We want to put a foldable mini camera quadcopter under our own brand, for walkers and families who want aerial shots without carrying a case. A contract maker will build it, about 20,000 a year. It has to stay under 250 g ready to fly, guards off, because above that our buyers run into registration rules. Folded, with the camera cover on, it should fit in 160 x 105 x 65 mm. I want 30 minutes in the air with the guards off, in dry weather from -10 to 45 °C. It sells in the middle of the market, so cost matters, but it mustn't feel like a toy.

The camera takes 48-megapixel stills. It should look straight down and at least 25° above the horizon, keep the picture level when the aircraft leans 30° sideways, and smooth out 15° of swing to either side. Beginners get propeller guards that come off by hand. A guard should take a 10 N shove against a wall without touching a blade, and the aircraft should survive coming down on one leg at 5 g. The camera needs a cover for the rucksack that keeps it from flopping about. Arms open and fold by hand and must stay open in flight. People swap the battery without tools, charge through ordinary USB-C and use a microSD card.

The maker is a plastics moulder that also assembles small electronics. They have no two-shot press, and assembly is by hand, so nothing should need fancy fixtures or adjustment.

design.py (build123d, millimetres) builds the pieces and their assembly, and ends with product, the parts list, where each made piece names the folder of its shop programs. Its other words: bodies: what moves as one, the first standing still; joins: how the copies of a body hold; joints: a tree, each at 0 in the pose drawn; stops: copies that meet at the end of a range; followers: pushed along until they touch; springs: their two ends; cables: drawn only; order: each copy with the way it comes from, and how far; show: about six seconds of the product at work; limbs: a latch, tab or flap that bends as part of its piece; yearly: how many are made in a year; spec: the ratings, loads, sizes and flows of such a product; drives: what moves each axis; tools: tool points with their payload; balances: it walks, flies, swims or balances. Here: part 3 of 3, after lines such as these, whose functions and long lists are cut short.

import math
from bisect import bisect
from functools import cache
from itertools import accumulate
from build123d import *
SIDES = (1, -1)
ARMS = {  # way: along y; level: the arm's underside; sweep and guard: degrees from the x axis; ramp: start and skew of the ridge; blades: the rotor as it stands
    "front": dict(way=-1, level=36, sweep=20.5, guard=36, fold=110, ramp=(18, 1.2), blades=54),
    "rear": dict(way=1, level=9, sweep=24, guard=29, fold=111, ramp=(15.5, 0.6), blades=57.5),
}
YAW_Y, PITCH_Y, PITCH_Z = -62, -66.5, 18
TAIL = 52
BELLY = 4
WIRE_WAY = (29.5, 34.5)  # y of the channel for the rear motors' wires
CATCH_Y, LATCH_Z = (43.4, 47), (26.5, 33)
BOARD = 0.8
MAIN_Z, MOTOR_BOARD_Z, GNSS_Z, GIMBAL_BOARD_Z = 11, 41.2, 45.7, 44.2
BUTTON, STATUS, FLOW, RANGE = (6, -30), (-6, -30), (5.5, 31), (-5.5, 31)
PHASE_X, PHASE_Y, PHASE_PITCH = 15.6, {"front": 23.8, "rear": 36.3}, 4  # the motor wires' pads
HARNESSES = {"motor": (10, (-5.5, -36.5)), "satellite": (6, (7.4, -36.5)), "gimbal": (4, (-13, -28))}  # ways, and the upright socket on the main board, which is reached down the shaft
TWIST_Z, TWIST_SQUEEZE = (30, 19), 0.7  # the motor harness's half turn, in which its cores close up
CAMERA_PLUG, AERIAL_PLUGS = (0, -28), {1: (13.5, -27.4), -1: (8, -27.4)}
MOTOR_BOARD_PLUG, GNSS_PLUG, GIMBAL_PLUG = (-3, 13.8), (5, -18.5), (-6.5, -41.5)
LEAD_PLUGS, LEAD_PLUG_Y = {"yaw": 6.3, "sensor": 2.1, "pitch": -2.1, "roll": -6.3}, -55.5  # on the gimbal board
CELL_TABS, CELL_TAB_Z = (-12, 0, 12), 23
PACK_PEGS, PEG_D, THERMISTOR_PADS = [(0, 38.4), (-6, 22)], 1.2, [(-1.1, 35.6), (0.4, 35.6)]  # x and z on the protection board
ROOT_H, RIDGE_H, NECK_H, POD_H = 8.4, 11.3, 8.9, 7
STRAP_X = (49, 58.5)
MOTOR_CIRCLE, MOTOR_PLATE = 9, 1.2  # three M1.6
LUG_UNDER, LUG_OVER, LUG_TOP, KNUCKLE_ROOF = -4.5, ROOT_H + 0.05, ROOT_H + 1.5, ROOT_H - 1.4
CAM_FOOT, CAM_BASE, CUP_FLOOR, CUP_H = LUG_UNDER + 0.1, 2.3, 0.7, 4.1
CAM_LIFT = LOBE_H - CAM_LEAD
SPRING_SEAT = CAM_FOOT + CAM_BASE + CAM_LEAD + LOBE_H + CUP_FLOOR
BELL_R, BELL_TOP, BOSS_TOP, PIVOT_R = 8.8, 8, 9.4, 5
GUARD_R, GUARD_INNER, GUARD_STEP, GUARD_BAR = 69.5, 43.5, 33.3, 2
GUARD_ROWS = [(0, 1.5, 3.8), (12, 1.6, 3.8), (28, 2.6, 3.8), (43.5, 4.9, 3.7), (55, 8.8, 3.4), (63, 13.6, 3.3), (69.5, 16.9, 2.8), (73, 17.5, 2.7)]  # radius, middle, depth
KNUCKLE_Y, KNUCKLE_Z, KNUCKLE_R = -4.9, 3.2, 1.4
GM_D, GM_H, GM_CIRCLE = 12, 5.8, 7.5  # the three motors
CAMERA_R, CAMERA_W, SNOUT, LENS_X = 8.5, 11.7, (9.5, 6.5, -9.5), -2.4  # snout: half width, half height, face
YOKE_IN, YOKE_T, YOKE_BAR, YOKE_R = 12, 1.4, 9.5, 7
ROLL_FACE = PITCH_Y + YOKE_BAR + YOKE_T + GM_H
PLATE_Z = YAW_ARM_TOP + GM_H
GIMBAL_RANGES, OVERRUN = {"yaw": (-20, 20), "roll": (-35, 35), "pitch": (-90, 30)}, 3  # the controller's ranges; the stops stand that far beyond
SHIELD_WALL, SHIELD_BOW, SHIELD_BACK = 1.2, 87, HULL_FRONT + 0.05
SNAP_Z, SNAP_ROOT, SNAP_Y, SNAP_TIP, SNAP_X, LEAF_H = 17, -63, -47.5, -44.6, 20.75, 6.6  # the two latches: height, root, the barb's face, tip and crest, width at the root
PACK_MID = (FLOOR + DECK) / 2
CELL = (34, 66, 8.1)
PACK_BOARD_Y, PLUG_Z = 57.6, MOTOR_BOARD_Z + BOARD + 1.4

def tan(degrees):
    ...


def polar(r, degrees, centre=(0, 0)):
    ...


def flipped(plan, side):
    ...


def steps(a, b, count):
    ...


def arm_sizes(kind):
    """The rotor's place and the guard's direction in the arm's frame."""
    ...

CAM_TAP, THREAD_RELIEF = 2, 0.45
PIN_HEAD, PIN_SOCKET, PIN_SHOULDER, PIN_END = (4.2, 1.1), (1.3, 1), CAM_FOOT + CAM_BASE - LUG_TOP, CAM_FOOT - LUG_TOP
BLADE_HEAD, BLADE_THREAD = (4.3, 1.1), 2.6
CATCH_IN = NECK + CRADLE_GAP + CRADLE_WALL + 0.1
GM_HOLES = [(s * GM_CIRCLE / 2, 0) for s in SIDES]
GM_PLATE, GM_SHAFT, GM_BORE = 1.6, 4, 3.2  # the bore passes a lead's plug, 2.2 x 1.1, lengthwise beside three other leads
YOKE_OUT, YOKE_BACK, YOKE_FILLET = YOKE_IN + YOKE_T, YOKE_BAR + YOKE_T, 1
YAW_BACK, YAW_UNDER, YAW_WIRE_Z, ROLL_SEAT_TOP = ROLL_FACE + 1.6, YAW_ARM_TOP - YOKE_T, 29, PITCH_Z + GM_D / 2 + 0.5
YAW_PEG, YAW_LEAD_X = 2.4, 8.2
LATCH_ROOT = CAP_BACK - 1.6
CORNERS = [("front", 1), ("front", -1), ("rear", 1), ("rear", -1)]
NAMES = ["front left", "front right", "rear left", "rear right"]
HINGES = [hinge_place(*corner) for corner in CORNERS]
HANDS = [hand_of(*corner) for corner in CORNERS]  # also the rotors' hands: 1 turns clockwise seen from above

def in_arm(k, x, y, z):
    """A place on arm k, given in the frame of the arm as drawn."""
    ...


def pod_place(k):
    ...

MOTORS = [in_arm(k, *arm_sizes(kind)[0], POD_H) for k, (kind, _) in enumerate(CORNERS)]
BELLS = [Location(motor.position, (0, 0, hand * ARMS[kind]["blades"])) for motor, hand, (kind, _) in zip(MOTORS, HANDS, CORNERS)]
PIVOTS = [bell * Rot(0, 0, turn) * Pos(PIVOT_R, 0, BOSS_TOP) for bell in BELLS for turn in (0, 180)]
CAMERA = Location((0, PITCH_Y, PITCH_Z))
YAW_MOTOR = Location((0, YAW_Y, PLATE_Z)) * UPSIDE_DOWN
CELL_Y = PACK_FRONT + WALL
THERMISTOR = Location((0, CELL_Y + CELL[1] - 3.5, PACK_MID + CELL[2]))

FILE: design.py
GREY, WHITE, BLACK = "#8d99a1 plastic", "#f4f5f6 plastic", "#1b1d1f plastic"
HOUSING, NYLON = "PC-ABS", "PA6-GF30"


def made(name, material, finish, folder=None, **more):
    return {name: dict(folder=folder or name.lower().replace(" ", "_"), material=material, finish=finish, **more)}


def bought(name, what, material, finish, grams, **more):
    return {name: dict(bought=what, material=material, finish=finish, grams=grams, **more)}


def tapped(d, pitch, places, z0, z1, male=False):
    return [{"male": male, "d": d, "pitch": pitch, "from": [x, y, z0], "to": [x, y, z1]} for x, y in places]


ROTOR_MOTOR = "brushless outrunner motor 1404, 3000 rpm/V, 7.7 V 45 W, two ball bearings"
GIMBAL_MOTOR = "gimbal brushless motor 12 x 5.8, hollow shaft 3.2, own ball bearings, Hall angle encoder, round lead with plug, 7.7 V 1 W"
IDLER_BEARING = "ball bearing MR85 5x8x2"
TITLES = [name.capitalize() for name in NAMES]

PIECES = {
    **made("Frame", HOUSING, GREY), **made("Top shell", HOUSING, WHITE), **made("Belly cover", HOUSING, GREY), **made("Nose insert", HOUSING, "#6b757b plastic"),
    **made("Left side lens", "PC", "#6a3038 plastic"), **made("Right side lens", "PC", "#6a3038 plastic"),
    **made("Power button", HOUSING, GREY), **made("Status lens", "PC", "clear"), **made("Sensor window", "PC", "clear"),
    **{k: v for title in TITLES for part in ("arm", "arm cover", "guard") for k, v in made(f"{title} {part}", NYLON, GREY).items()},
    **made("Guard strap A", "PA6", GREY), **made("Guard strap B", "PA6", GREY), **bought("Strap pin", "knurled hinge pin 1 x 9", "stainless steel 304", "stainless steel", 0.06),
    **made("Foot pad", "rubber EPDM", "grey rubber"), **made("Leg cap", NYLON, GREY),
    **bought("Antenna", "2.4 GHz printed dipole antenna with coax lead", "FR4", "black plastic", 0.4),
    **made("Fixed cam", "stainless steel 420", "stainless steel", threads=tapped(CAM_TAP, 0.4, [(0, 0)], CAM_BASE - THREAD_RELIEF, 0)), **made("Sliding cam", "stainless steel 420", "stainless steel"),
    **made("Hinge spring", "spring steel", "steel"), **made("Hinge pin", "stainless steel 304", "stainless steel", threads=tapped(CAM_TAP, 0.4, [(0, 0)], PIN_SHOULDER - 0.4, PIN_END, True)),
    **bought("Motor stator", ROTOR_MOTOR, "steel", "blackened steel", 2.9, threads=tapped(1.6, 0.35, [polar(MOTOR_CIRCLE / 2, a) for a in (0, 120, 240)], 0, 2)),
    **bought("Motor winding", ROTOR_MOTOR, "copper", "copper", 1.3), **bought("Motor bearing", ROTOR_MOTOR, "steel", "steel", 0.15),
    **bought("Motor bell", ROTOR_MOTOR, "aluminium", "aluminium", 3.5, threads=tapped(2, 0.4, [(s * PIVOT_R, 0) for s in SIDES], BOSS_TOP - 0.5, 6.8)),
    **made("Propeller blade CW", NYLON, "#2b3033 plastic", "blade_cw"), **made("Propeller blade CCW", NYLON, "#2b3033 plastic", "blade_ccw"),
    **made("Blade screw with thread lock", "stainless steel 304", "stainless steel", "blade_screw", threads=tapped(2, 0.4, [(0, 0)], -0.4, -BLADE_THREAD, True)),
    **made("Damper plate", HOUSING, BLACK), **made("Damper", "silicone", "black rubber"),
    **{k: v for axis in ("Yaw", "Roll", "Pitch") for part, z in (("stator", (0, GM_PLATE)), ("rotor", (GM_H, GM_H - GM_PLATE)))
       for k, v in bought(f"{axis} {part}", GIMBAL_MOTOR, "steel", "black paint", 1.4, threads=tapped(1.6, 0.35, GM_HOLES, *z)).items()},
    **made("Yaw arm", "aluminium A380", "black paint"), **made("Roll yoke", "aluminium A380", "black paint"), **made("Yaw cover", HOUSING, BLACK), **made("Pitch cover", HOUSING, BLACK),
    **bought("Idler bearing outer ring", IDLER_BEARING, "steel", "steel", 0.17), **bought("Idler bearing inner ring", IDLER_BEARING, "steel", "steel", 0.1), **made("Idler pin", "brass C360", "brass"),
    **made("Camera front", HOUSING, BLACK), **made("Camera back", HOUSING, BLACK), **bought("Camera glass", "coated cover glass 17.2 x 11.2 x 0.4", "glass", "clear", 0.2),
    **bought("Camera module", "camera module 1/2.3 inch 48 MP, lens 4.49 mm f/2.6, with inertial sensor, 3.3 V 0.4 W", "plastic", "#2a3640 plastic", 2.6),
    **made("Gimbal shield", "PC", "#4a5358 smoked clear"),
    **made("Battery case", HOUSING, GREY), **made("Battery cap", HOUSING, GREY),
    **bought("Warning label", "self-adhesive polyester label 28 x 14 x 0.1, printed: keep fingers away from the propellers", "plastic", "#f2c230 plastic", 0.05),
    **bought("Battery cell", "lithium polymer pouch cell 3.85 V 2.25 Ah 10C", "aluminium", "aluminium", 35), **bought("Cell thermistor", "film NTC thermistor 10k with leads", "plastic", "#c8892b plastic", 0.05),
    **bought("Battery socket", "battery blade socket 6 way 2 mm pitch 25 A", "plastic", "black plastic", 0.6), **bought("Battery plug", "battery blade plug 6 way 2 mm pitch 25 A", "brass", "brass", 0.5),
    **{k: v for name in ("Main", "Motor", "Satellite", "Gimbal", "Protection") for k, v in made(f"{name} board", "FR4", "black").items()},
    **bought("Patch antenna", "GNSS ceramic patch antenna 18 x 18 x 4", "ceramic", "#d9b48f plastic", 5.6),
    **bought("Video processor", "video and radio processor, BGA 12 x 12, 1.8 W", "plastic", "black plastic", 0.4),
    **bought("Thermal pad", "thermal pad 12 x 12 x 1", "silicone", "#7fa8d0 rubber", 0.4), **made("Heat sink", "aluminium 6063-T6", "black anodised aluminium"),
    **bought("Flow camera", "optical flow camera module 3.3 V 0.03 W", "plastic", "black plastic", 0.4), **bought("Range sensor", "time-of-flight range sensor module 5 m, 3.3 V 0.05 W", "plastic", "black plastic", 0.3),
    **{f"{name} screw": {"bought": "TAPPING 1.6x6"} for name in ("Shell", "Belly", "Sink")}, "Board screw": {"bought": "TAPPING 1.6x4"}, "Motor screw with thread lock": {"bought": "ISO7045 M1.6x3"},
    **bought("Gimbal screw", "wafer head screw M1.6 x 3 with nylon patch", "steel", "blackened steel", 0.06, threads=tapped(1.6, 0.35, [(0, 0)], 0, -3, True)),
}


def copies(name, *numbers):
    return [f"{name}-{n}" for n in numbers]


def xyz(place):
    return [round(v, 3) for v in (place.position if isinstance(place, Location) else place)]


def arm_way(k, x, y):
    return xyz(in_arm(k, x, y, 0).position - HINGES[k].position)


def put(names, way=None, travel=15, **more):
    step = {"put": [names] if isinstance(names, str) else names, **more}
    return {**step, "from": way, "travel": travel} if way else step


def cable(d, finish, *stretches):
    """Stretches are (body, points); the cable passes each point on its way from the one before to the one after."""
    points = [(body, Vector(*xyz(p))) for body, places in stretches for p in places]
    legs = [(b - a).normalized() for (_, a), (_, b) in zip(points, points[1:])]
    ways = [legs[0], *((u + v).normalized() for u, v in zip(legs, legs[1:])), legs[-1]]
    return {"d": d, "finish": finish, "through": [[body, xyz(p), xyz(way)] for (body, p), way in zip(points, ways)]}


def lead(d, finish, *stretches):
    """The same, but it runs straight from corner to corner, and rounds each with a little over three diameters' radius."""
    corners = [(body, Vector(*xyz(p))) for body, places in stretches for p in places]
    legs = [(b - a).normalized() for (_, a), (_, b) in zip(corners, corners[1:])]
    through = [(*corners[0], legs[0])]
    for (body, p), u, v in zip(corners[1:], legs, legs[1:]):
        reach = 3.1 * d * tan(u.get_angle(v) / 2)
        through += [(body, p - u * reach, u), (body, p + v * reach, v)] if reach > 0.2 else [(body, p, (u + v).normalized())]
    return {"d": d, "finish": finish, "through": [[body, xyz(p), xyz(way)] for body, p, way in [*through, (*corners[-1], legs[-1])]]}


UP, DOWN, AHEAD, ASTERN, LEFT, RIGHT = [0, 0, 1], [0, 0, -1], [0, -1, 0], [0, 1, 0], [1, 0, 0], [-1, 0, 0]
BLADE_SWING = [-120.5, 140.5]  # a blade swings back or ahead until it meets the other blade's hub
STOWED = {"front": (25, 90, -93), "rear": (2, 70, -113)}  # degrees from along the arm toward the body, and the swing of each blade; the front pair lies over the shell
STRAP_SWING, GUARD_TRAVEL, PACK_TRAVEL = 155, 80, 76
LATCH_SWING, SNAP_SWING, CATCH_SWING, SHIELD_TRAVEL = 5, 4.5, 7, 40
PINCHED = {f"{word} shield latch": SNAP_SWING for word in ("left", "right")}
UNCOVERED = {**PINCHED, "shield": SHIELD_TRAVEL}
BLADE_COPIES = [*copies("Propeller blade CW", 1, 2), *copies("Propeller blade CCW", 1, 2, 3, 4), *copies("Propeller blade CW", 3, 4)]
STRAPS = ["Guard strap A-1", "Guard strap B-1", "Guard strap B-2", "Guard strap A-2"]
bodies, joins, joints, stops, followers, springs, limbs, drives, cables = {"frame": ["Frame-1"]}, [], [], [], [], [], [], [], []
arm_steps, guard_steps, blade_steps = [], [], []


def stopped(axis):
    return [end + way * OVERRUN for end, way in zip(GIMBAL_RANGES[axis], (-1, 1))]


def stowed(k):
    """Ready to fold: the guard off, and both blades laid back side by side along the arm, one's trailing edge under the other's nose."""
    name, hand, (way, ahead, back) = NAMES[k], HANDS[k], STOWED[CORNERS[k][0]]
    turn = (hand * (BELLS[k].orientation.Z - HINGES[k].orientation.Z) + way - ahead) % 360 - 180
    return {f"{name} strap catch": CATCH_SWING, f"{name} strap": STRAP_SWING, f"{name} guard": GUARD_TRAVEL, f"{name} rotor": round(turn, 1), f"{name} blade 1": ahead, f"{name} blade 2": back}

for k, (kind, side) in enumerate(CORNERS):
    name, title, hand, n, fold = NAMES[k], TITLES[k], HANDS[k], k + 1, ARMS[kind]["fold"]
    arm, cover, guard, strap, pin = f"{title} arm-1", f"{title} arm cover-1", f"{title} guard-1", STRAPS[k], f"Strap pin-{n}"
    stator = [f"Motor stator-{n}", f"Motor winding-{n}", *copies("Motor bearing", 2 * n - 1, 2 * n)]
    motor_screws, blade_screws = copies("Motor screw with thread lock", 3 * n - 2, 3 * n - 1, 3 * n), copies("Blade screw with thread lock", 2 * n - 1, 2 * n)
    leg = [f"Antenna-{n}", f"Leg cap-{n}", f"Foot pad-{n}"] if kind == "front" else []
    bodies |= {f"{name} arm": [arm, cover, *leg, *stator, *motor_screws, f"Hinge spring-{n}"], f"{name} cam": [f"Sliding cam-{n}"], f"{name} rotor": [f"Motor bell-{n}", *blade_screws],
               f"{name} blade 1": [BLADE_COPIES[2 * k]], f"{name} blade 2": [BLADE_COPIES[2 * k + 1]], f"{name} guard": [guard, pin], f"{name} strap": [strap]}
    joins += [[cover, arm, "glue"], [pin, guard, "press"], *([piece, arm, "glue"] for piece in leg)]
    first = {**stowed(k + 2), f"{NAMES[k + 2]} fold": ARMS["rear"]["fold"]} if kind == "front" else {}
    joints += [
        {"name": f"{name} fold", "type": "hinge", "on": "frame", "moves": f"{name} arm", "at": xyz(HINGES[k]), "axis": [0, 0, hand], "range": [0, fold], "after": {**first, **stowed(k)}, "lifted": True, "holds_by": [f"Sliding cam-{n}", f"Fixed cam-{n}"]},
        {"name": f"{name} cam", "type": "slide", "on": f"{name} arm", "moves": f"{name} cam", "at": xyz(in_arm(k, 0, 0, SPRING_SEAT)), "axis": UP, "range": [0, CAM_LIFT + 0.1]},
        {"name": f"{name} rotor", "type": "hinge", "on": f"{name} arm", "moves": f"{name} rotor", "at": xyz(MOTORS[k]), "axis": [0, 0, -hand]},
        *({"name": f"{name} blade {b + 1}", "type": "hinge", "on": f"{name} rotor", "moves": f"{name} blade {b + 1}", "at": xyz(PIVOTS[2 * k + b]), "axis": [0, 0, -hand], "range": BLADE_SWING, "holds_by": "load"} for b in (0, 1)),
        {"name": f"{name} guard", "type": "slide", "on": f"{name} arm", "moves": f"{name} guard", "at": xyz(pod_place(k)), "axis": DOWN, "range": [0, GUARD_TRAVEL], "comes_out": True, "lifted": True, "after": {f"{name} strap catch": CATCH_SWING, f"{name} strap": STRAP_SWING}, "holds_by": [strap, arm]},
        {"name": f"{name} strap", "type": "hinge", "on": f"{name} guard", "moves": f"{name} strap", "at": xyz(in_arm(k, STRAP_X[0], KNUCKLE_Y, KNUCKLE_Z)), "axis": arm_way(k, hand, 0), "range": [0, STRAP_SWING], "after": {f"{name} strap catch": CATCH_SWING}, "holds_by": [strap, guard]}]
    limbs.append({"name": f"{name} strap catch", "of": strap, "box": [[STRAP_X[0] - 1, min(hand * 3.9, hand * 6), -1], [STRAP_X[1] + 1, max(hand * 3.9, hand * 6), NECK_H - 0.6]],
                  "at": xyz(in_arm(k, sum(STRAP_X) / 2, CATCH_IN + 0.5, NECK_H - 0.6)), "axis": arm_way(k, hand, 0), "range": [0, CATCH_SWING]})
    stops += [{"joint": f"{name} fold", "at": at, "between": [arm, "Frame-1"]} for at in (0, fold)]
    stops += [{"joint": f"{name} blade {b + 1}", "at": at, "between": [BLADE_COPIES[2 * k + b], BLADE_COPIES[2 * k + 1 - b]]} for b in (0, 1) for at in BLADE_SWING]
    followers.append({"joint": f"{name} cam", "between": [f"Sliding cam-{n}", f"Fixed cam-{n}"], "toward": -1})
    springs.append({"copy": f"Hinge spring-{n}", "from": [f"{name} cam", xyz(in_arm(k, 0, 0, SPRING_SEAT))], "to": [f"{name} arm", xyz(in_arm(k, 0, 0, KNUCKLE_ROOF))]})
    drives.append({"joint": f"{name} rotor", "by": [f"Motor stator-{n}", f"Motor bell-{n}"], "rated": 0.011, "peak": 0.0165, "speed": 90000, "brake": False})
    arm_steps += [  # with the frame upside down, spring and cams drop in through the lower lug
        {"group": f"{name} arm", "steps": [put(arm), *([put(leg[0], UP, 32), put(leg[1], UP), put(leg[2], DOWN)] if leg else []), put([*stator, f"Motor bell-{n}"], UP), put(motor_screws, DOWN), put(cover, DOWN, 45)]},
        put(f"@{name} arm", [side, 0, 0], 25), put(f"Hinge spring-{n}", DOWN), put(f"Sliding cam-{n}", DOWN), put(f"Fixed cam-{n}", DOWN), put(f"Hinge pin-{n}", UP, 40)]
    guard_steps += [put(guard, DOWN, 60), put(strap, UP, 20), put(pin, arm_way(k, -1, 0), 11)]
    blade_steps += [put(BLADE_COPIES[2 * k:2 * k + 2], UP), put(blade_screws, UP)]

    (rx, ry), level = arm_sizes(kind)[0], ARMS[kind]["level"]
    for o, colour in ((-1, "black rubber"), (0, "white rubber"), (1, "red rubber")):
        z, pad, top = 4.2 + 1.05 * o, PHASE_Y[kind] + o * PHASE_PITCH, MOTOR_BOARD_Z + BOARD + 0.5
        along = [in_arm(k, *p) for p in ((rx - 6.7, ry + 1.1 * o, POD_H + 1.9), (rx - 6.7, ry + 1.1 * o, POD_H - 0.6), (rx - 9.2, ry * 0.8 + o, 3.7 + 0.3 * o), (STRAP_X[1] + 2, -0.3, z), (40, -0.2, z), (14, 0, z), (9.4, 1.3, z), (6.6, 4.7, z))]
        if kind == "front":
            inside = [(22.5, -31.8, level + z + 0.1), (17, -32.6, level + z + 0.3), (13.5, -28.5, level + z + 0.5), (16.5, -23.5, level + z + 0.7), (18.4, -16, level + z + 0.7), (18.4, -5, level + z + 0.7),
                      (18.5, pad - 7, level + z + 1.2), (17.7, pad - 2.6, top + 0.6), (PHASE_X, pad, top)]
        else:
            y = sum(WIRE_WAY) / 2 + 1.1 * o
            inside = [(24.6, y, level + z + 1.6), (23.2, y, 19.5), (22.4, y + 1.4, 24), (21.55, y + 0.7, 28.5), (21.08, y, 32), (20.2, y, 35.3), (19.3, y, 38.3), (18.3, (3 * y + pad) / 4, top - 0.2), (PHASE_X, pad, top)]
        cables.append(cable(1, colour, (f"{name} arm", along), ("frame", flipped(inside, side))))
    if kind == "front":
        coax = [pod_place(k) * Pos(*p) for p in ((9.4, 0, POD_H - 7), (9, 0, 2.4), (6.9, -0.2 * hand, 3.9), (4.4, -1.5 * hand, 3), (0.5, -1.2 * hand, 2))] + [in_arm(k, *p) for p in ((rx - 10, ry * 0.7, 1.8), (STRAP_X[1] + 2, -0.3, 1.9), (40, -0.2, 1.9), (15, 0, 1.9), (10.6, 1.6, 2.6), (8.6, 5, 2.7))]
        x, y = AERIAL_PLUGS[side]
        inside = flipped([(22.5, -30.4, level + 2.5), (17.5, -30, 36.6), (16.5, -26.5, 29)], side) + [(x + side * 2, -25, 22), (x, y + 0.5, 16), (x, y, MAIN_Z + BOARD + 1.4)]
        cables.append(cable(0.6, "grey rubber", (f"{name} arm", coax), ("frame", inside)))

bodies |= {
    "yaw": ["Yaw rotor-1", "Yaw arm-1", "Yaw cover-1", "Roll stator-1", *copies("Gimbal screw", 3, 4, 5, 6)],
    "roll": ["Roll rotor-1", "Roll yoke-1", "Pitch stator-1", "Idler pin-1", "Idler bearing inner ring-1", *copies("Pitch cover", 1, 2), *copies("Gimbal screw", 7, 8, 9, 10)],
    "camera": ["Pitch rotor-1", "Camera front-1", "Camera back-1", "Camera glass-1", "Camera module-1", "Idler bearing outer ring-1"],
    "shield": ["Gimbal shield-1"],
    "battery": ["Battery case-1", "Battery cap-1", "Warning label-1", "Protection board-1", "Battery socket-1", "Cell thermistor-1", *copies("Battery cell", 1, 2)]}
joints += [
    {"name": "gimbal yaw", "type": "hinge", "on": "frame", "moves": "yaw", "at": xyz(YAW_MOTOR), "axis": UP, "range": stopped("yaw"), "after": UNCOVERED},
    {"name": "gimbal roll", "type": "hinge", "on": "yaw", "moves": "roll", "at": xyz(CAMERA), "axis": AHEAD, "range": stopped("roll"), "after": UNCOVERED},
    {"name": "gimbal pitch", "type": "hinge", "on": "roll", "moves": "camera", "at": xyz(CAMERA), "axis": RIGHT, "range": stopped("pitch"), "after": UNCOVERED},
    {"name": "shield", "type": "slide", "on": "frame", "moves": "shield", "at": [0, SHIELD_BACK, SNAP_Z], "axis": AHEAD, "range": [0, SHIELD_TRAVEL], "comes_out": True, "after": PINCHED, "holds_by": ["left shield latch", "Frame-1"]},
    {"name": "battery", "type": "slide", "on": "frame", "moves": "battery", "at": [0, TAIL, PACK_MID], "axis": ASTERN, "range": [0, PACK_TRAVEL], "comes_out": True, "after": {"left latch": LATCH_SWING, "right latch": LATCH_SWING}, "holds_by": ["left latch", "Frame-1"]}]
stops += [{"joint": joint, "at": 0, "between": [piece, "Frame-1"]} for joint, piece in (("battery", "Battery case-1"), ("shield", "Gimbal shield-1"))]
limbs += [{"name": f"{word} latch", "of": "Battery cap-1", "box": [[min(s * 18, s * 24), CATCH_Y[0], LATCH_Z[0] - 0.3], [max(s * 18, s * 24), LATCH_ROOT - 0.8, LATCH_Z[1] + 0.3]],
           "at": [s * 19.1, LATCH_ROOT - 0.8, LATCH_Z[0]], "axis": [0, 0, -s], "range": [0, LATCH_SWING]} for word, s in (("left", 1), ("right", -1))]
limbs += [{"name": f"{word} shield latch", "of": "Gimbal shield-1", "box": [[min(s * 17, s * 22), SNAP_ROOT + 0.5, SNAP_Z - LEAF_H / 2 - 0.3], [max(s * 17, s * 22), SNAP_TIP + 0.5, SNAP_Z + LEAF_H / 2 + 0.3]],
           "at": [s * 18.8, SNAP_ROOT + 0.5, SNAP_Z], "axis": [0, 0, s], "range": [0, SNAP_SWING]} for word, s in (("left", 1), ("right", -1))]
limbs += [{"name": "power button", "of": "Power button-1", "box": [[-3.2, -8.8, -0.1], [3.2, 3.2, 6]], "at": [BUTTON[0], BUTTON[1] - 8.8, BELLY + 1.7], "axis": LEFT, "range": [0, 2.6]}]
stops += [{"joint": f"gimbal {axis}", "at": at, "between": pair} for axis, pair in (("yaw", ["Yaw arm-1", "Damper plate-1"]), ("roll", ["Roll yoke-1", "Yaw arm-1"]), ("pitch", ["Camera back-1", "Roll yoke-1"])) for at in stopped(axis)]
drives += [{"joint": f"gimbal {axis.lower()}", "by": [f"{axis} stator-1", f"{axis} rotor-1"], "rated": 0.002, "peak": 0.004, "speed": 100, "brake": False} for axis in ("Yaw", "Roll", "Pitch")]
joins += [[a, b, "glue"] for a, b in (
    ("Left side lens-1", "Top shell-1"), ("Right side lens-1", "Top shell-1"), ("Nose insert-1", "Frame-1"), ("Power button-1", "Belly cover-1"), ("Status lens-1", "Belly cover-1"), ("Sensor window-1", "Belly cover-1"),
    ("Yaw cover-1", "Yaw arm-1"), ("Pitch cover-1", "Roll yoke-1"), ("Pitch cover-2", "Roll yoke-1"), ("Camera front-1", "Camera back-1"), ("Camera glass-1", "Camera front-1"), ("Camera module-1", "Camera front-1"),
    ("Pitch rotor-1", "Camera back-1"), ("Idler bearing outer ring-1", "Camera back-1"), ("Idler bearing inner ring-1", "Idler pin-1"), ("Thermal pad-1", "Video processor-1"),
    ("Cell thermistor-1", "Battery cell-2"), ("Battery cell-1", "Battery cell-2"), ("Battery cell-1", "Battery case-1"), ("Protection board-1", "Battery cap-1"), ("Warning label-1", "Battery cap-1"))]
joins += [[a, b, "solder"] for a, b in (("Battery plug-1", "Motor board-1"), ("Battery socket-1", "Protection board-1"), ("Patch antenna-1", "Satellite board-1"), ("Video processor-1", "Main board-1"), ("Flow camera-1", "Main board-1"), ("Range sensor-1", "Main board-1"))]
joins += [[damper, holder, "snap"] for damper in copies("Damper", 1, 2, 3, 4) for holder in ("Frame-1", "Damper plate-1")]
joins += [["Idler pin-1", "Roll yoke-1", "press"], ["Battery cap-1", "Battery case-1", "glue"]]

# Supply rails
#   VBAT 7.7 V, 22.5 A at most: two cells, 25 A fuse and cut-off transistors on the protection board, blade plug, motor board. About 5 A in a hover.
#   FEED 7.7 V, 1.1 A: through a 2 A fuse on the motor board and five ways of the ten-way harness to the main board's charger and power switch.
#   VSW 7.7 V, 1 A, behind that switch: both converters, the rotors' gate drivers and their controllers' regulator, and through a 1 A fuse and the four-way harness the gimbal board (0.4 A).
#   3.3 V, 1 A: converter on the main board; flight controller, inertial sensor, barometer, flow camera, range sensor, card, camera, satellite board.
#   1.8 V, 1 A: converter on the main board; video and radio processor.
#   5 V, 2 A: USB-C to the charger, which fills the pack to 8.8 V at 1 A, balances the cells by their middle tap, and stops by the thermistor on the upper cell.
# Rotor motors: on the motor board, for each a controller, a gate driver and six 5 milliohm transistors; 5.5 A peak (16.5 mN m, 15,000 rpm, 1.8 N of lift); dividers and a star point sense the back-EMF.
#   Three 24 AWG wires run through each arm; the 12 mm that folding frees bow in the shaft (front) and under the floor and the wings (rear). They are twisted, but drawn straight
# Gimbal motors and their Hall encoders: three bridges and the controller on the gimbal board, by a round lead each; a fourth lead brings it the camera's inertial sensor.
# Camera: a bundle of micro-coax through the idler pin and the hollow shafts to the main board. Antennas: coax from each front leg to the main board.
# There is no brake, fan or stop button: the sticks stop the motors, and the flight controller stops all four once a blade is blocked. The power button, or plugging in USB, closes the power switch, and the flight controller holds it; off, the aircraft draws under 0.05 mA.
# Each harness joins pin 1 to pin 1; for that the ten-way one makes a half turn in the shaft.
socket_top, lead_top = MAIN_Z + BOARD + 4.3, GIMBAL_BOARD_Z + BOARD + 1.2
for name, start in (
        ("motor", [(MOTOR_BOARD_PLUG[0], MOTOR_BOARD_PLUG[1] - y, z) for y, z in ((2, MOTOR_BOARD_Z + BOARD + 1.4), (7, MOTOR_BOARD_Z + BOARD + 1.4), (13, 40.2))] + [(-5.5, -26, 40.2)]),
        ("satellite", [(GNSS_PLUG[0], GNSS_PLUG[1] - y, GNSS_Z - 1.5) for y in (2, 8)]),
        ("gimbal", [(GIMBAL_PLUG[0], GIMBAL_PLUG[1] + y, GIMBAL_BOARD_Z + BOARD + 1.4) for y in (2, 6)] + [(-13, -29, 43)])):
    ways, (x, y) = HARNESSES[name]
    twist = zip(steps(0, 180, 6), steps(*TWIST_Z, 6)) if name == "motor" else []
    way = [(p, 0) for p in (*start, (x, y, 32))] + [((x, y, z), turn) for turn, z in twist]
    way.append(((x, y, socket_top), way[-1][1]))
    for core, colour in zip(range(ways), ("red", "black", "white", "yellow", "blue", "green", "orange", "grey", "brown", "purple")):
        across = [polar(core - (ways - 1) / 2, turn) for _, turn in way]
        cables.append(lead(0.6, f"{colour} rubber", ("frame", [(u + du, v + TWIST_SQUEEZE * dv, w) for ((u, v, w), _), (du, dv) in zip(way, across)])))


def gimbal_way(o, top, s, x, z):
    """From over the yaw shaft, o beside its middle, to the outside of the yoke's arm on side s; x and z are its place in the roll shaft."""
    y, back = YAW_Y - 0.3, YAW_BACK + 0.75
    on_arm = [(o, y, YAW_UNDER - 1.8), (o, ROLL_FACE - 2.5, YAW_UNDER - 1.8), (o, back, YAW_WIRE_Z - 1.85), (o, back, PITCH_Z - 0.45)]
    on_yoke = [(x, YOKE_BAR + 0.1, z), (s * 5.75, YOKE_BAR + 0.1, z), (s * 7.85, YOKE_BACK + 0.7, z), (s * (YOKE_OUT + 0.8), YOKE_BACK + 0.7, z / 2)]
    return ("frame", [(o, y, top)]), ("yaw", on_arm), ("roll", [CAMERA * Pos(*p) for p in on_yoke])


def from_plug(name):
    return "frame", [(LEAD_PLUGS[name], LEAD_PLUG_Y - 1.5, lead_top)]


def at_camera(body, *points):
    return body, [CAMERA * Pos(*p) for p in points]


stator_mid = GM_PLATE / 2
cables += [
    lead(0.8, "black rubber", from_plug("yaw"), ("frame", [(YAW_LEAD_X + 0.4, YAW_Y, lead_top), (YAW_LEAD_X + 0.4, YAW_Y, PLATE_Z - stator_mid), (GM_D / 2, YAW_Y, PLATE_Z - stator_mid)])),
    lead(0.8, "black rubber", from_plug("roll"), ("frame", [(0, YAW_Y + 0.65, lead_top)]),
         ("yaw", [(0, YAW_Y + 0.65, YAW_UNDER - 1.05), (-2.6, ROLL_FACE - 2.2, YAW_UNDER - 1.05), (-2, ROLL_FACE - stator_mid, PITCH_Z + 5.6)])),
    lead(0.8, "black rubber", from_plug("pitch"), *gimbal_way(-0.1, lead_top, 1, -0.4, 0.95), at_camera("roll", (YOKE_OUT + 1.1, 3.3, 0.4), (YOKE_IN - 0.1, 3.3, 0.4))),
    lead(0.7, "black rubber", from_plug("sensor"), *gimbal_way(-0.9, lead_top, 1, -0.8, 0.1), at_camera("roll", (YOKE_OUT + 0.8, -0.5, -0.6)), at_camera("camera", (3.9, -0.5, 0), (3.9, 5.8, 1), (0.6, 5.8, 2), (-2, 4.5, 2))),
    lead(1, "black rubber", ("frame", [(CAMERA_PLUG[0] + 2, CAMERA_PLUG[1], MAIN_Z + BOARD + 1.2), (2, -31, 19), (2, -33, 33), (0.8, -50, PLATE_Z + 2.1)]), *gimbal_way(0.8, PLATE_Z + 2.1, -1, 0.5, -0.8),
         at_camera("roll", (-YOKE_OUT - 1.1, -0.85, 0)), at_camera("camera", (-8.2, -0.85, 0), (-8.2, 6.5, -0.5), (-3.6, 6.5, -1), (-0.3, 4.6, -1)))]
for (x, z), (u, v, w) in zip(THERMISTOR_PADS, (xyz(THERMISTOR * Pos(s * 0.75, 3, 0.25)) for s in (-1, 1))):
    cables.append(cable(0.4, "black rubber", ("battery", [(u, v, w), (u, v + 3, w), (x, PACK_BOARD_Y - 3, z), (x, PACK_BOARD_Y - 0.4, z)])))
for x, s, colour in ((CELL_TABS[0], -1, "black"), (-1, -1, "white"), (1, 1, "white"), (CELL_TABS[2], 1, "red")):
    z, end = PACK_MID + s * CELL[2] / 2, CELL_Y + CELL[1]
    cables.append(cable(1.8, f"{colour} rubber", ("battery", [(x, end, z), (x, end + 2, z), (x, PACK_BOARD_Y - 2.4, CELL_TAB_Z), (x, PACK_BOARD_Y - 0.4, CELL_TAB_Z)])))

order = [
    put("Frame-1"), *arm_steps,
    {"group": "motor board", "steps": [put("Motor board-1"), put("Battery plug-1", UP)]}, put("@motor board", UP, 25), put(copies("Board screw", 1, 2, 3), UP),
    {"group": "camera", "steps": [put("Camera back-1"), put(["Pitch stator-1", "Pitch rotor-1"], AHEAD), put(["Idler bearing outer ring-1", "Idler bearing inner ring-1"], AHEAD),
                                  {"group": "lens", "steps": [put("Camera front-1"), put("Camera module-1", ASTERN), put("Camera glass-1", AHEAD)]}, put("@lens", AHEAD, 20)]},
    # each lead is drawn through its hole, plug first, as the link that holds it goes on
    {"group": "yoke", "steps": [put("Roll yoke-1"), put(["Roll stator-1", "Roll rotor-1"], ASTERN), put(copies("Gimbal screw", 7, 8), AHEAD, 22), put("@camera", AHEAD, 25), put("Idler pin-1", RIGHT),
                                put(copies("Gimbal screw", 9, 10), LEFT), put("Pitch cover-1", LEFT), put("Pitch cover-2", RIGHT)]},
    {"group": "gimbal", "steps": [put("Yaw arm-1"), put(["Yaw stator-1", "Yaw rotor-1"], UP), put(copies("Gimbal screw", 3, 4), DOWN, 25), put("@yoke", AHEAD, 30), put(copies("Gimbal screw", 5, 6), ASTERN), put("Yaw cover-1", ASTERN)]},
    put(copies("Damper", 1, 2, 3, 4), UP), put("Damper plate-1", UP), put("@gimbal", DOWN, 45), put(copies("Gimbal screw", 1, 2), UP),
    {"group": "main board", "steps": [put("Main board-1"), put(["Video processor-1", "Flow camera-1", "Range sensor-1"], DOWN), put("Thermal pad-1", DOWN)]},
    put("@main board", DOWN), put("Heat sink-1", DOWN), put(copies("Sink screw", 1, 2, 3, 4), DOWN),
    put("Gimbal board-1", UP), put(copies("Board screw", 8, 9), UP),
    {"group": "satellite board", "steps": [put("Satellite board-1"), put("Patch antenna-1", UP)]}, put("@satellite board", UP), put(copies("Board screw", 4, 5, 6, 7), UP),
    put("Nose insert-1", UP),
    {"group": "top shell", "steps": [put("Top shell-1"), put("Left side lens-1", RIGHT, 8), put("Right side lens-1", LEFT, 8)]}, put("@top shell", UP, 45), put(copies("Shell screw", 1, 2, 3, 4), DOWN, 40),
    {"group": "belly", "steps": [put("Belly cover-1"), put(["Power button-1", "Status lens-1", "Sensor window-1"], UP)]}, put("@belly", DOWN), put(copies("Belly screw", 1, 2, 3, 4), DOWN),
    {"group": "battery", "steps": [put("Battery case-1"), put("Battery cell-1", ASTERN, 80), {"group": "upper cell", "steps": [put("Battery cell-2"), put("Cell thermistor-1", UP)]}, put("@upper cell", ASTERN, 80),
                                   {"group": "tail", "steps": [put("Battery cap-1"), put("Protection board-1", AHEAD), put("Battery socket-1", AHEAD), put("Warning label-1", ASTERN)]}, put("@tail", ASTERN, 20)]},
    put("@battery", ASTERN, 85), put("Gimbal shield-1", AHEAD, 45), *guard_steps, *blade_steps]


def spun(turns):
    return {f"{name} rotor": 360 * turns for name in NAMES}


def packed(*endings):
    return {joint: value for k in range(4) for joint, value in stowed(k).items() if joint.endswith(endings)}


product = {
    "name": "Mini folding camera quadcopter drone", "yearly": 20000, "pieces": PIECES, "bodies": bodies, "joins": joins, "joints": joints, "stops": stops,
    "followers": followers, "springs": springs, "limbs": limbs, "drives": drives, "cables": cables, "order": order, "balances": True,
    "tools": [{"on": "Camera glass-1", "at": [LENS_X, PITCH_Y + SNOUT[2], PITCH_Z], "payload_kg": 0}],
    "show": [
        {"move": PINCHED, "seconds": 0.2},
        {"move": {"shield": SHIELD_TRAVEL}, "seconds": 0.4},
        {"move": {**spun(3), "gimbal yaw": 20, "gimbal pitch": 30}, "seconds": 0.9, "steady": True},
        {"move": {**spun(6), "gimbal yaw": -20, "gimbal roll": 35, "gimbal pitch": 0}, "seconds": 0.9, "steady": True},
        {"move": {**spun(9), "gimbal yaw": 0, "gimbal roll": -35, "gimbal pitch": -90}, "seconds": 0.9, "steady": True},
        {"move": {**spun(12), "gimbal roll": 0, "gimbal pitch": 0, **packed("catch")}, "seconds": 0.9, "steady": True},
        {"move": packed("strap"), "seconds": 0.3},
        {"move": packed("guard"), "seconds": 0.4},
        {"move": {**packed("1", "2"), **{joint: 12 * 360 + turn for joint, turn in packed("rotor").items()}}, "seconds": 0.5},
        *({"move": {f"{kind} {word} fold": ARMS[kind]["fold"] for word in ("left", "right")}, "seconds": 0.6} for kind in ("rear", "front"))],
    "spec": {"grams": 275, "size": [None, None, 57], "volts": 7.7, "watts": 35, "run_hours": 0.5, "celsius": [-10, 45], "rpm": 10000,
             # full lift, a landing on one leg at 5 g, and a guard against a wall
             "loads": [{"on": "Motor stator-1", "newtons": 1.8, "way": UP}, {"on": "Motor stator-3", "newtons": 1.8, "way": UP},
                       *({"on": f"{TITLES[k]} arm-1", "newtons": 14.5, "way": UP, "at": xyz(pod_place(k) * Pos(10, 0, 1 - ARMS[CORNERS[k][0]]["level"]))} for k in (0, 2)),
                       {"on": "Front left guard-1", "newtons": 10, "way": arm_way(0, -1, 0), "at": xyz(pod_place(0) * Pos(GUARD_R, 0, GUARD_ROWS[-2][1]))}]},
}
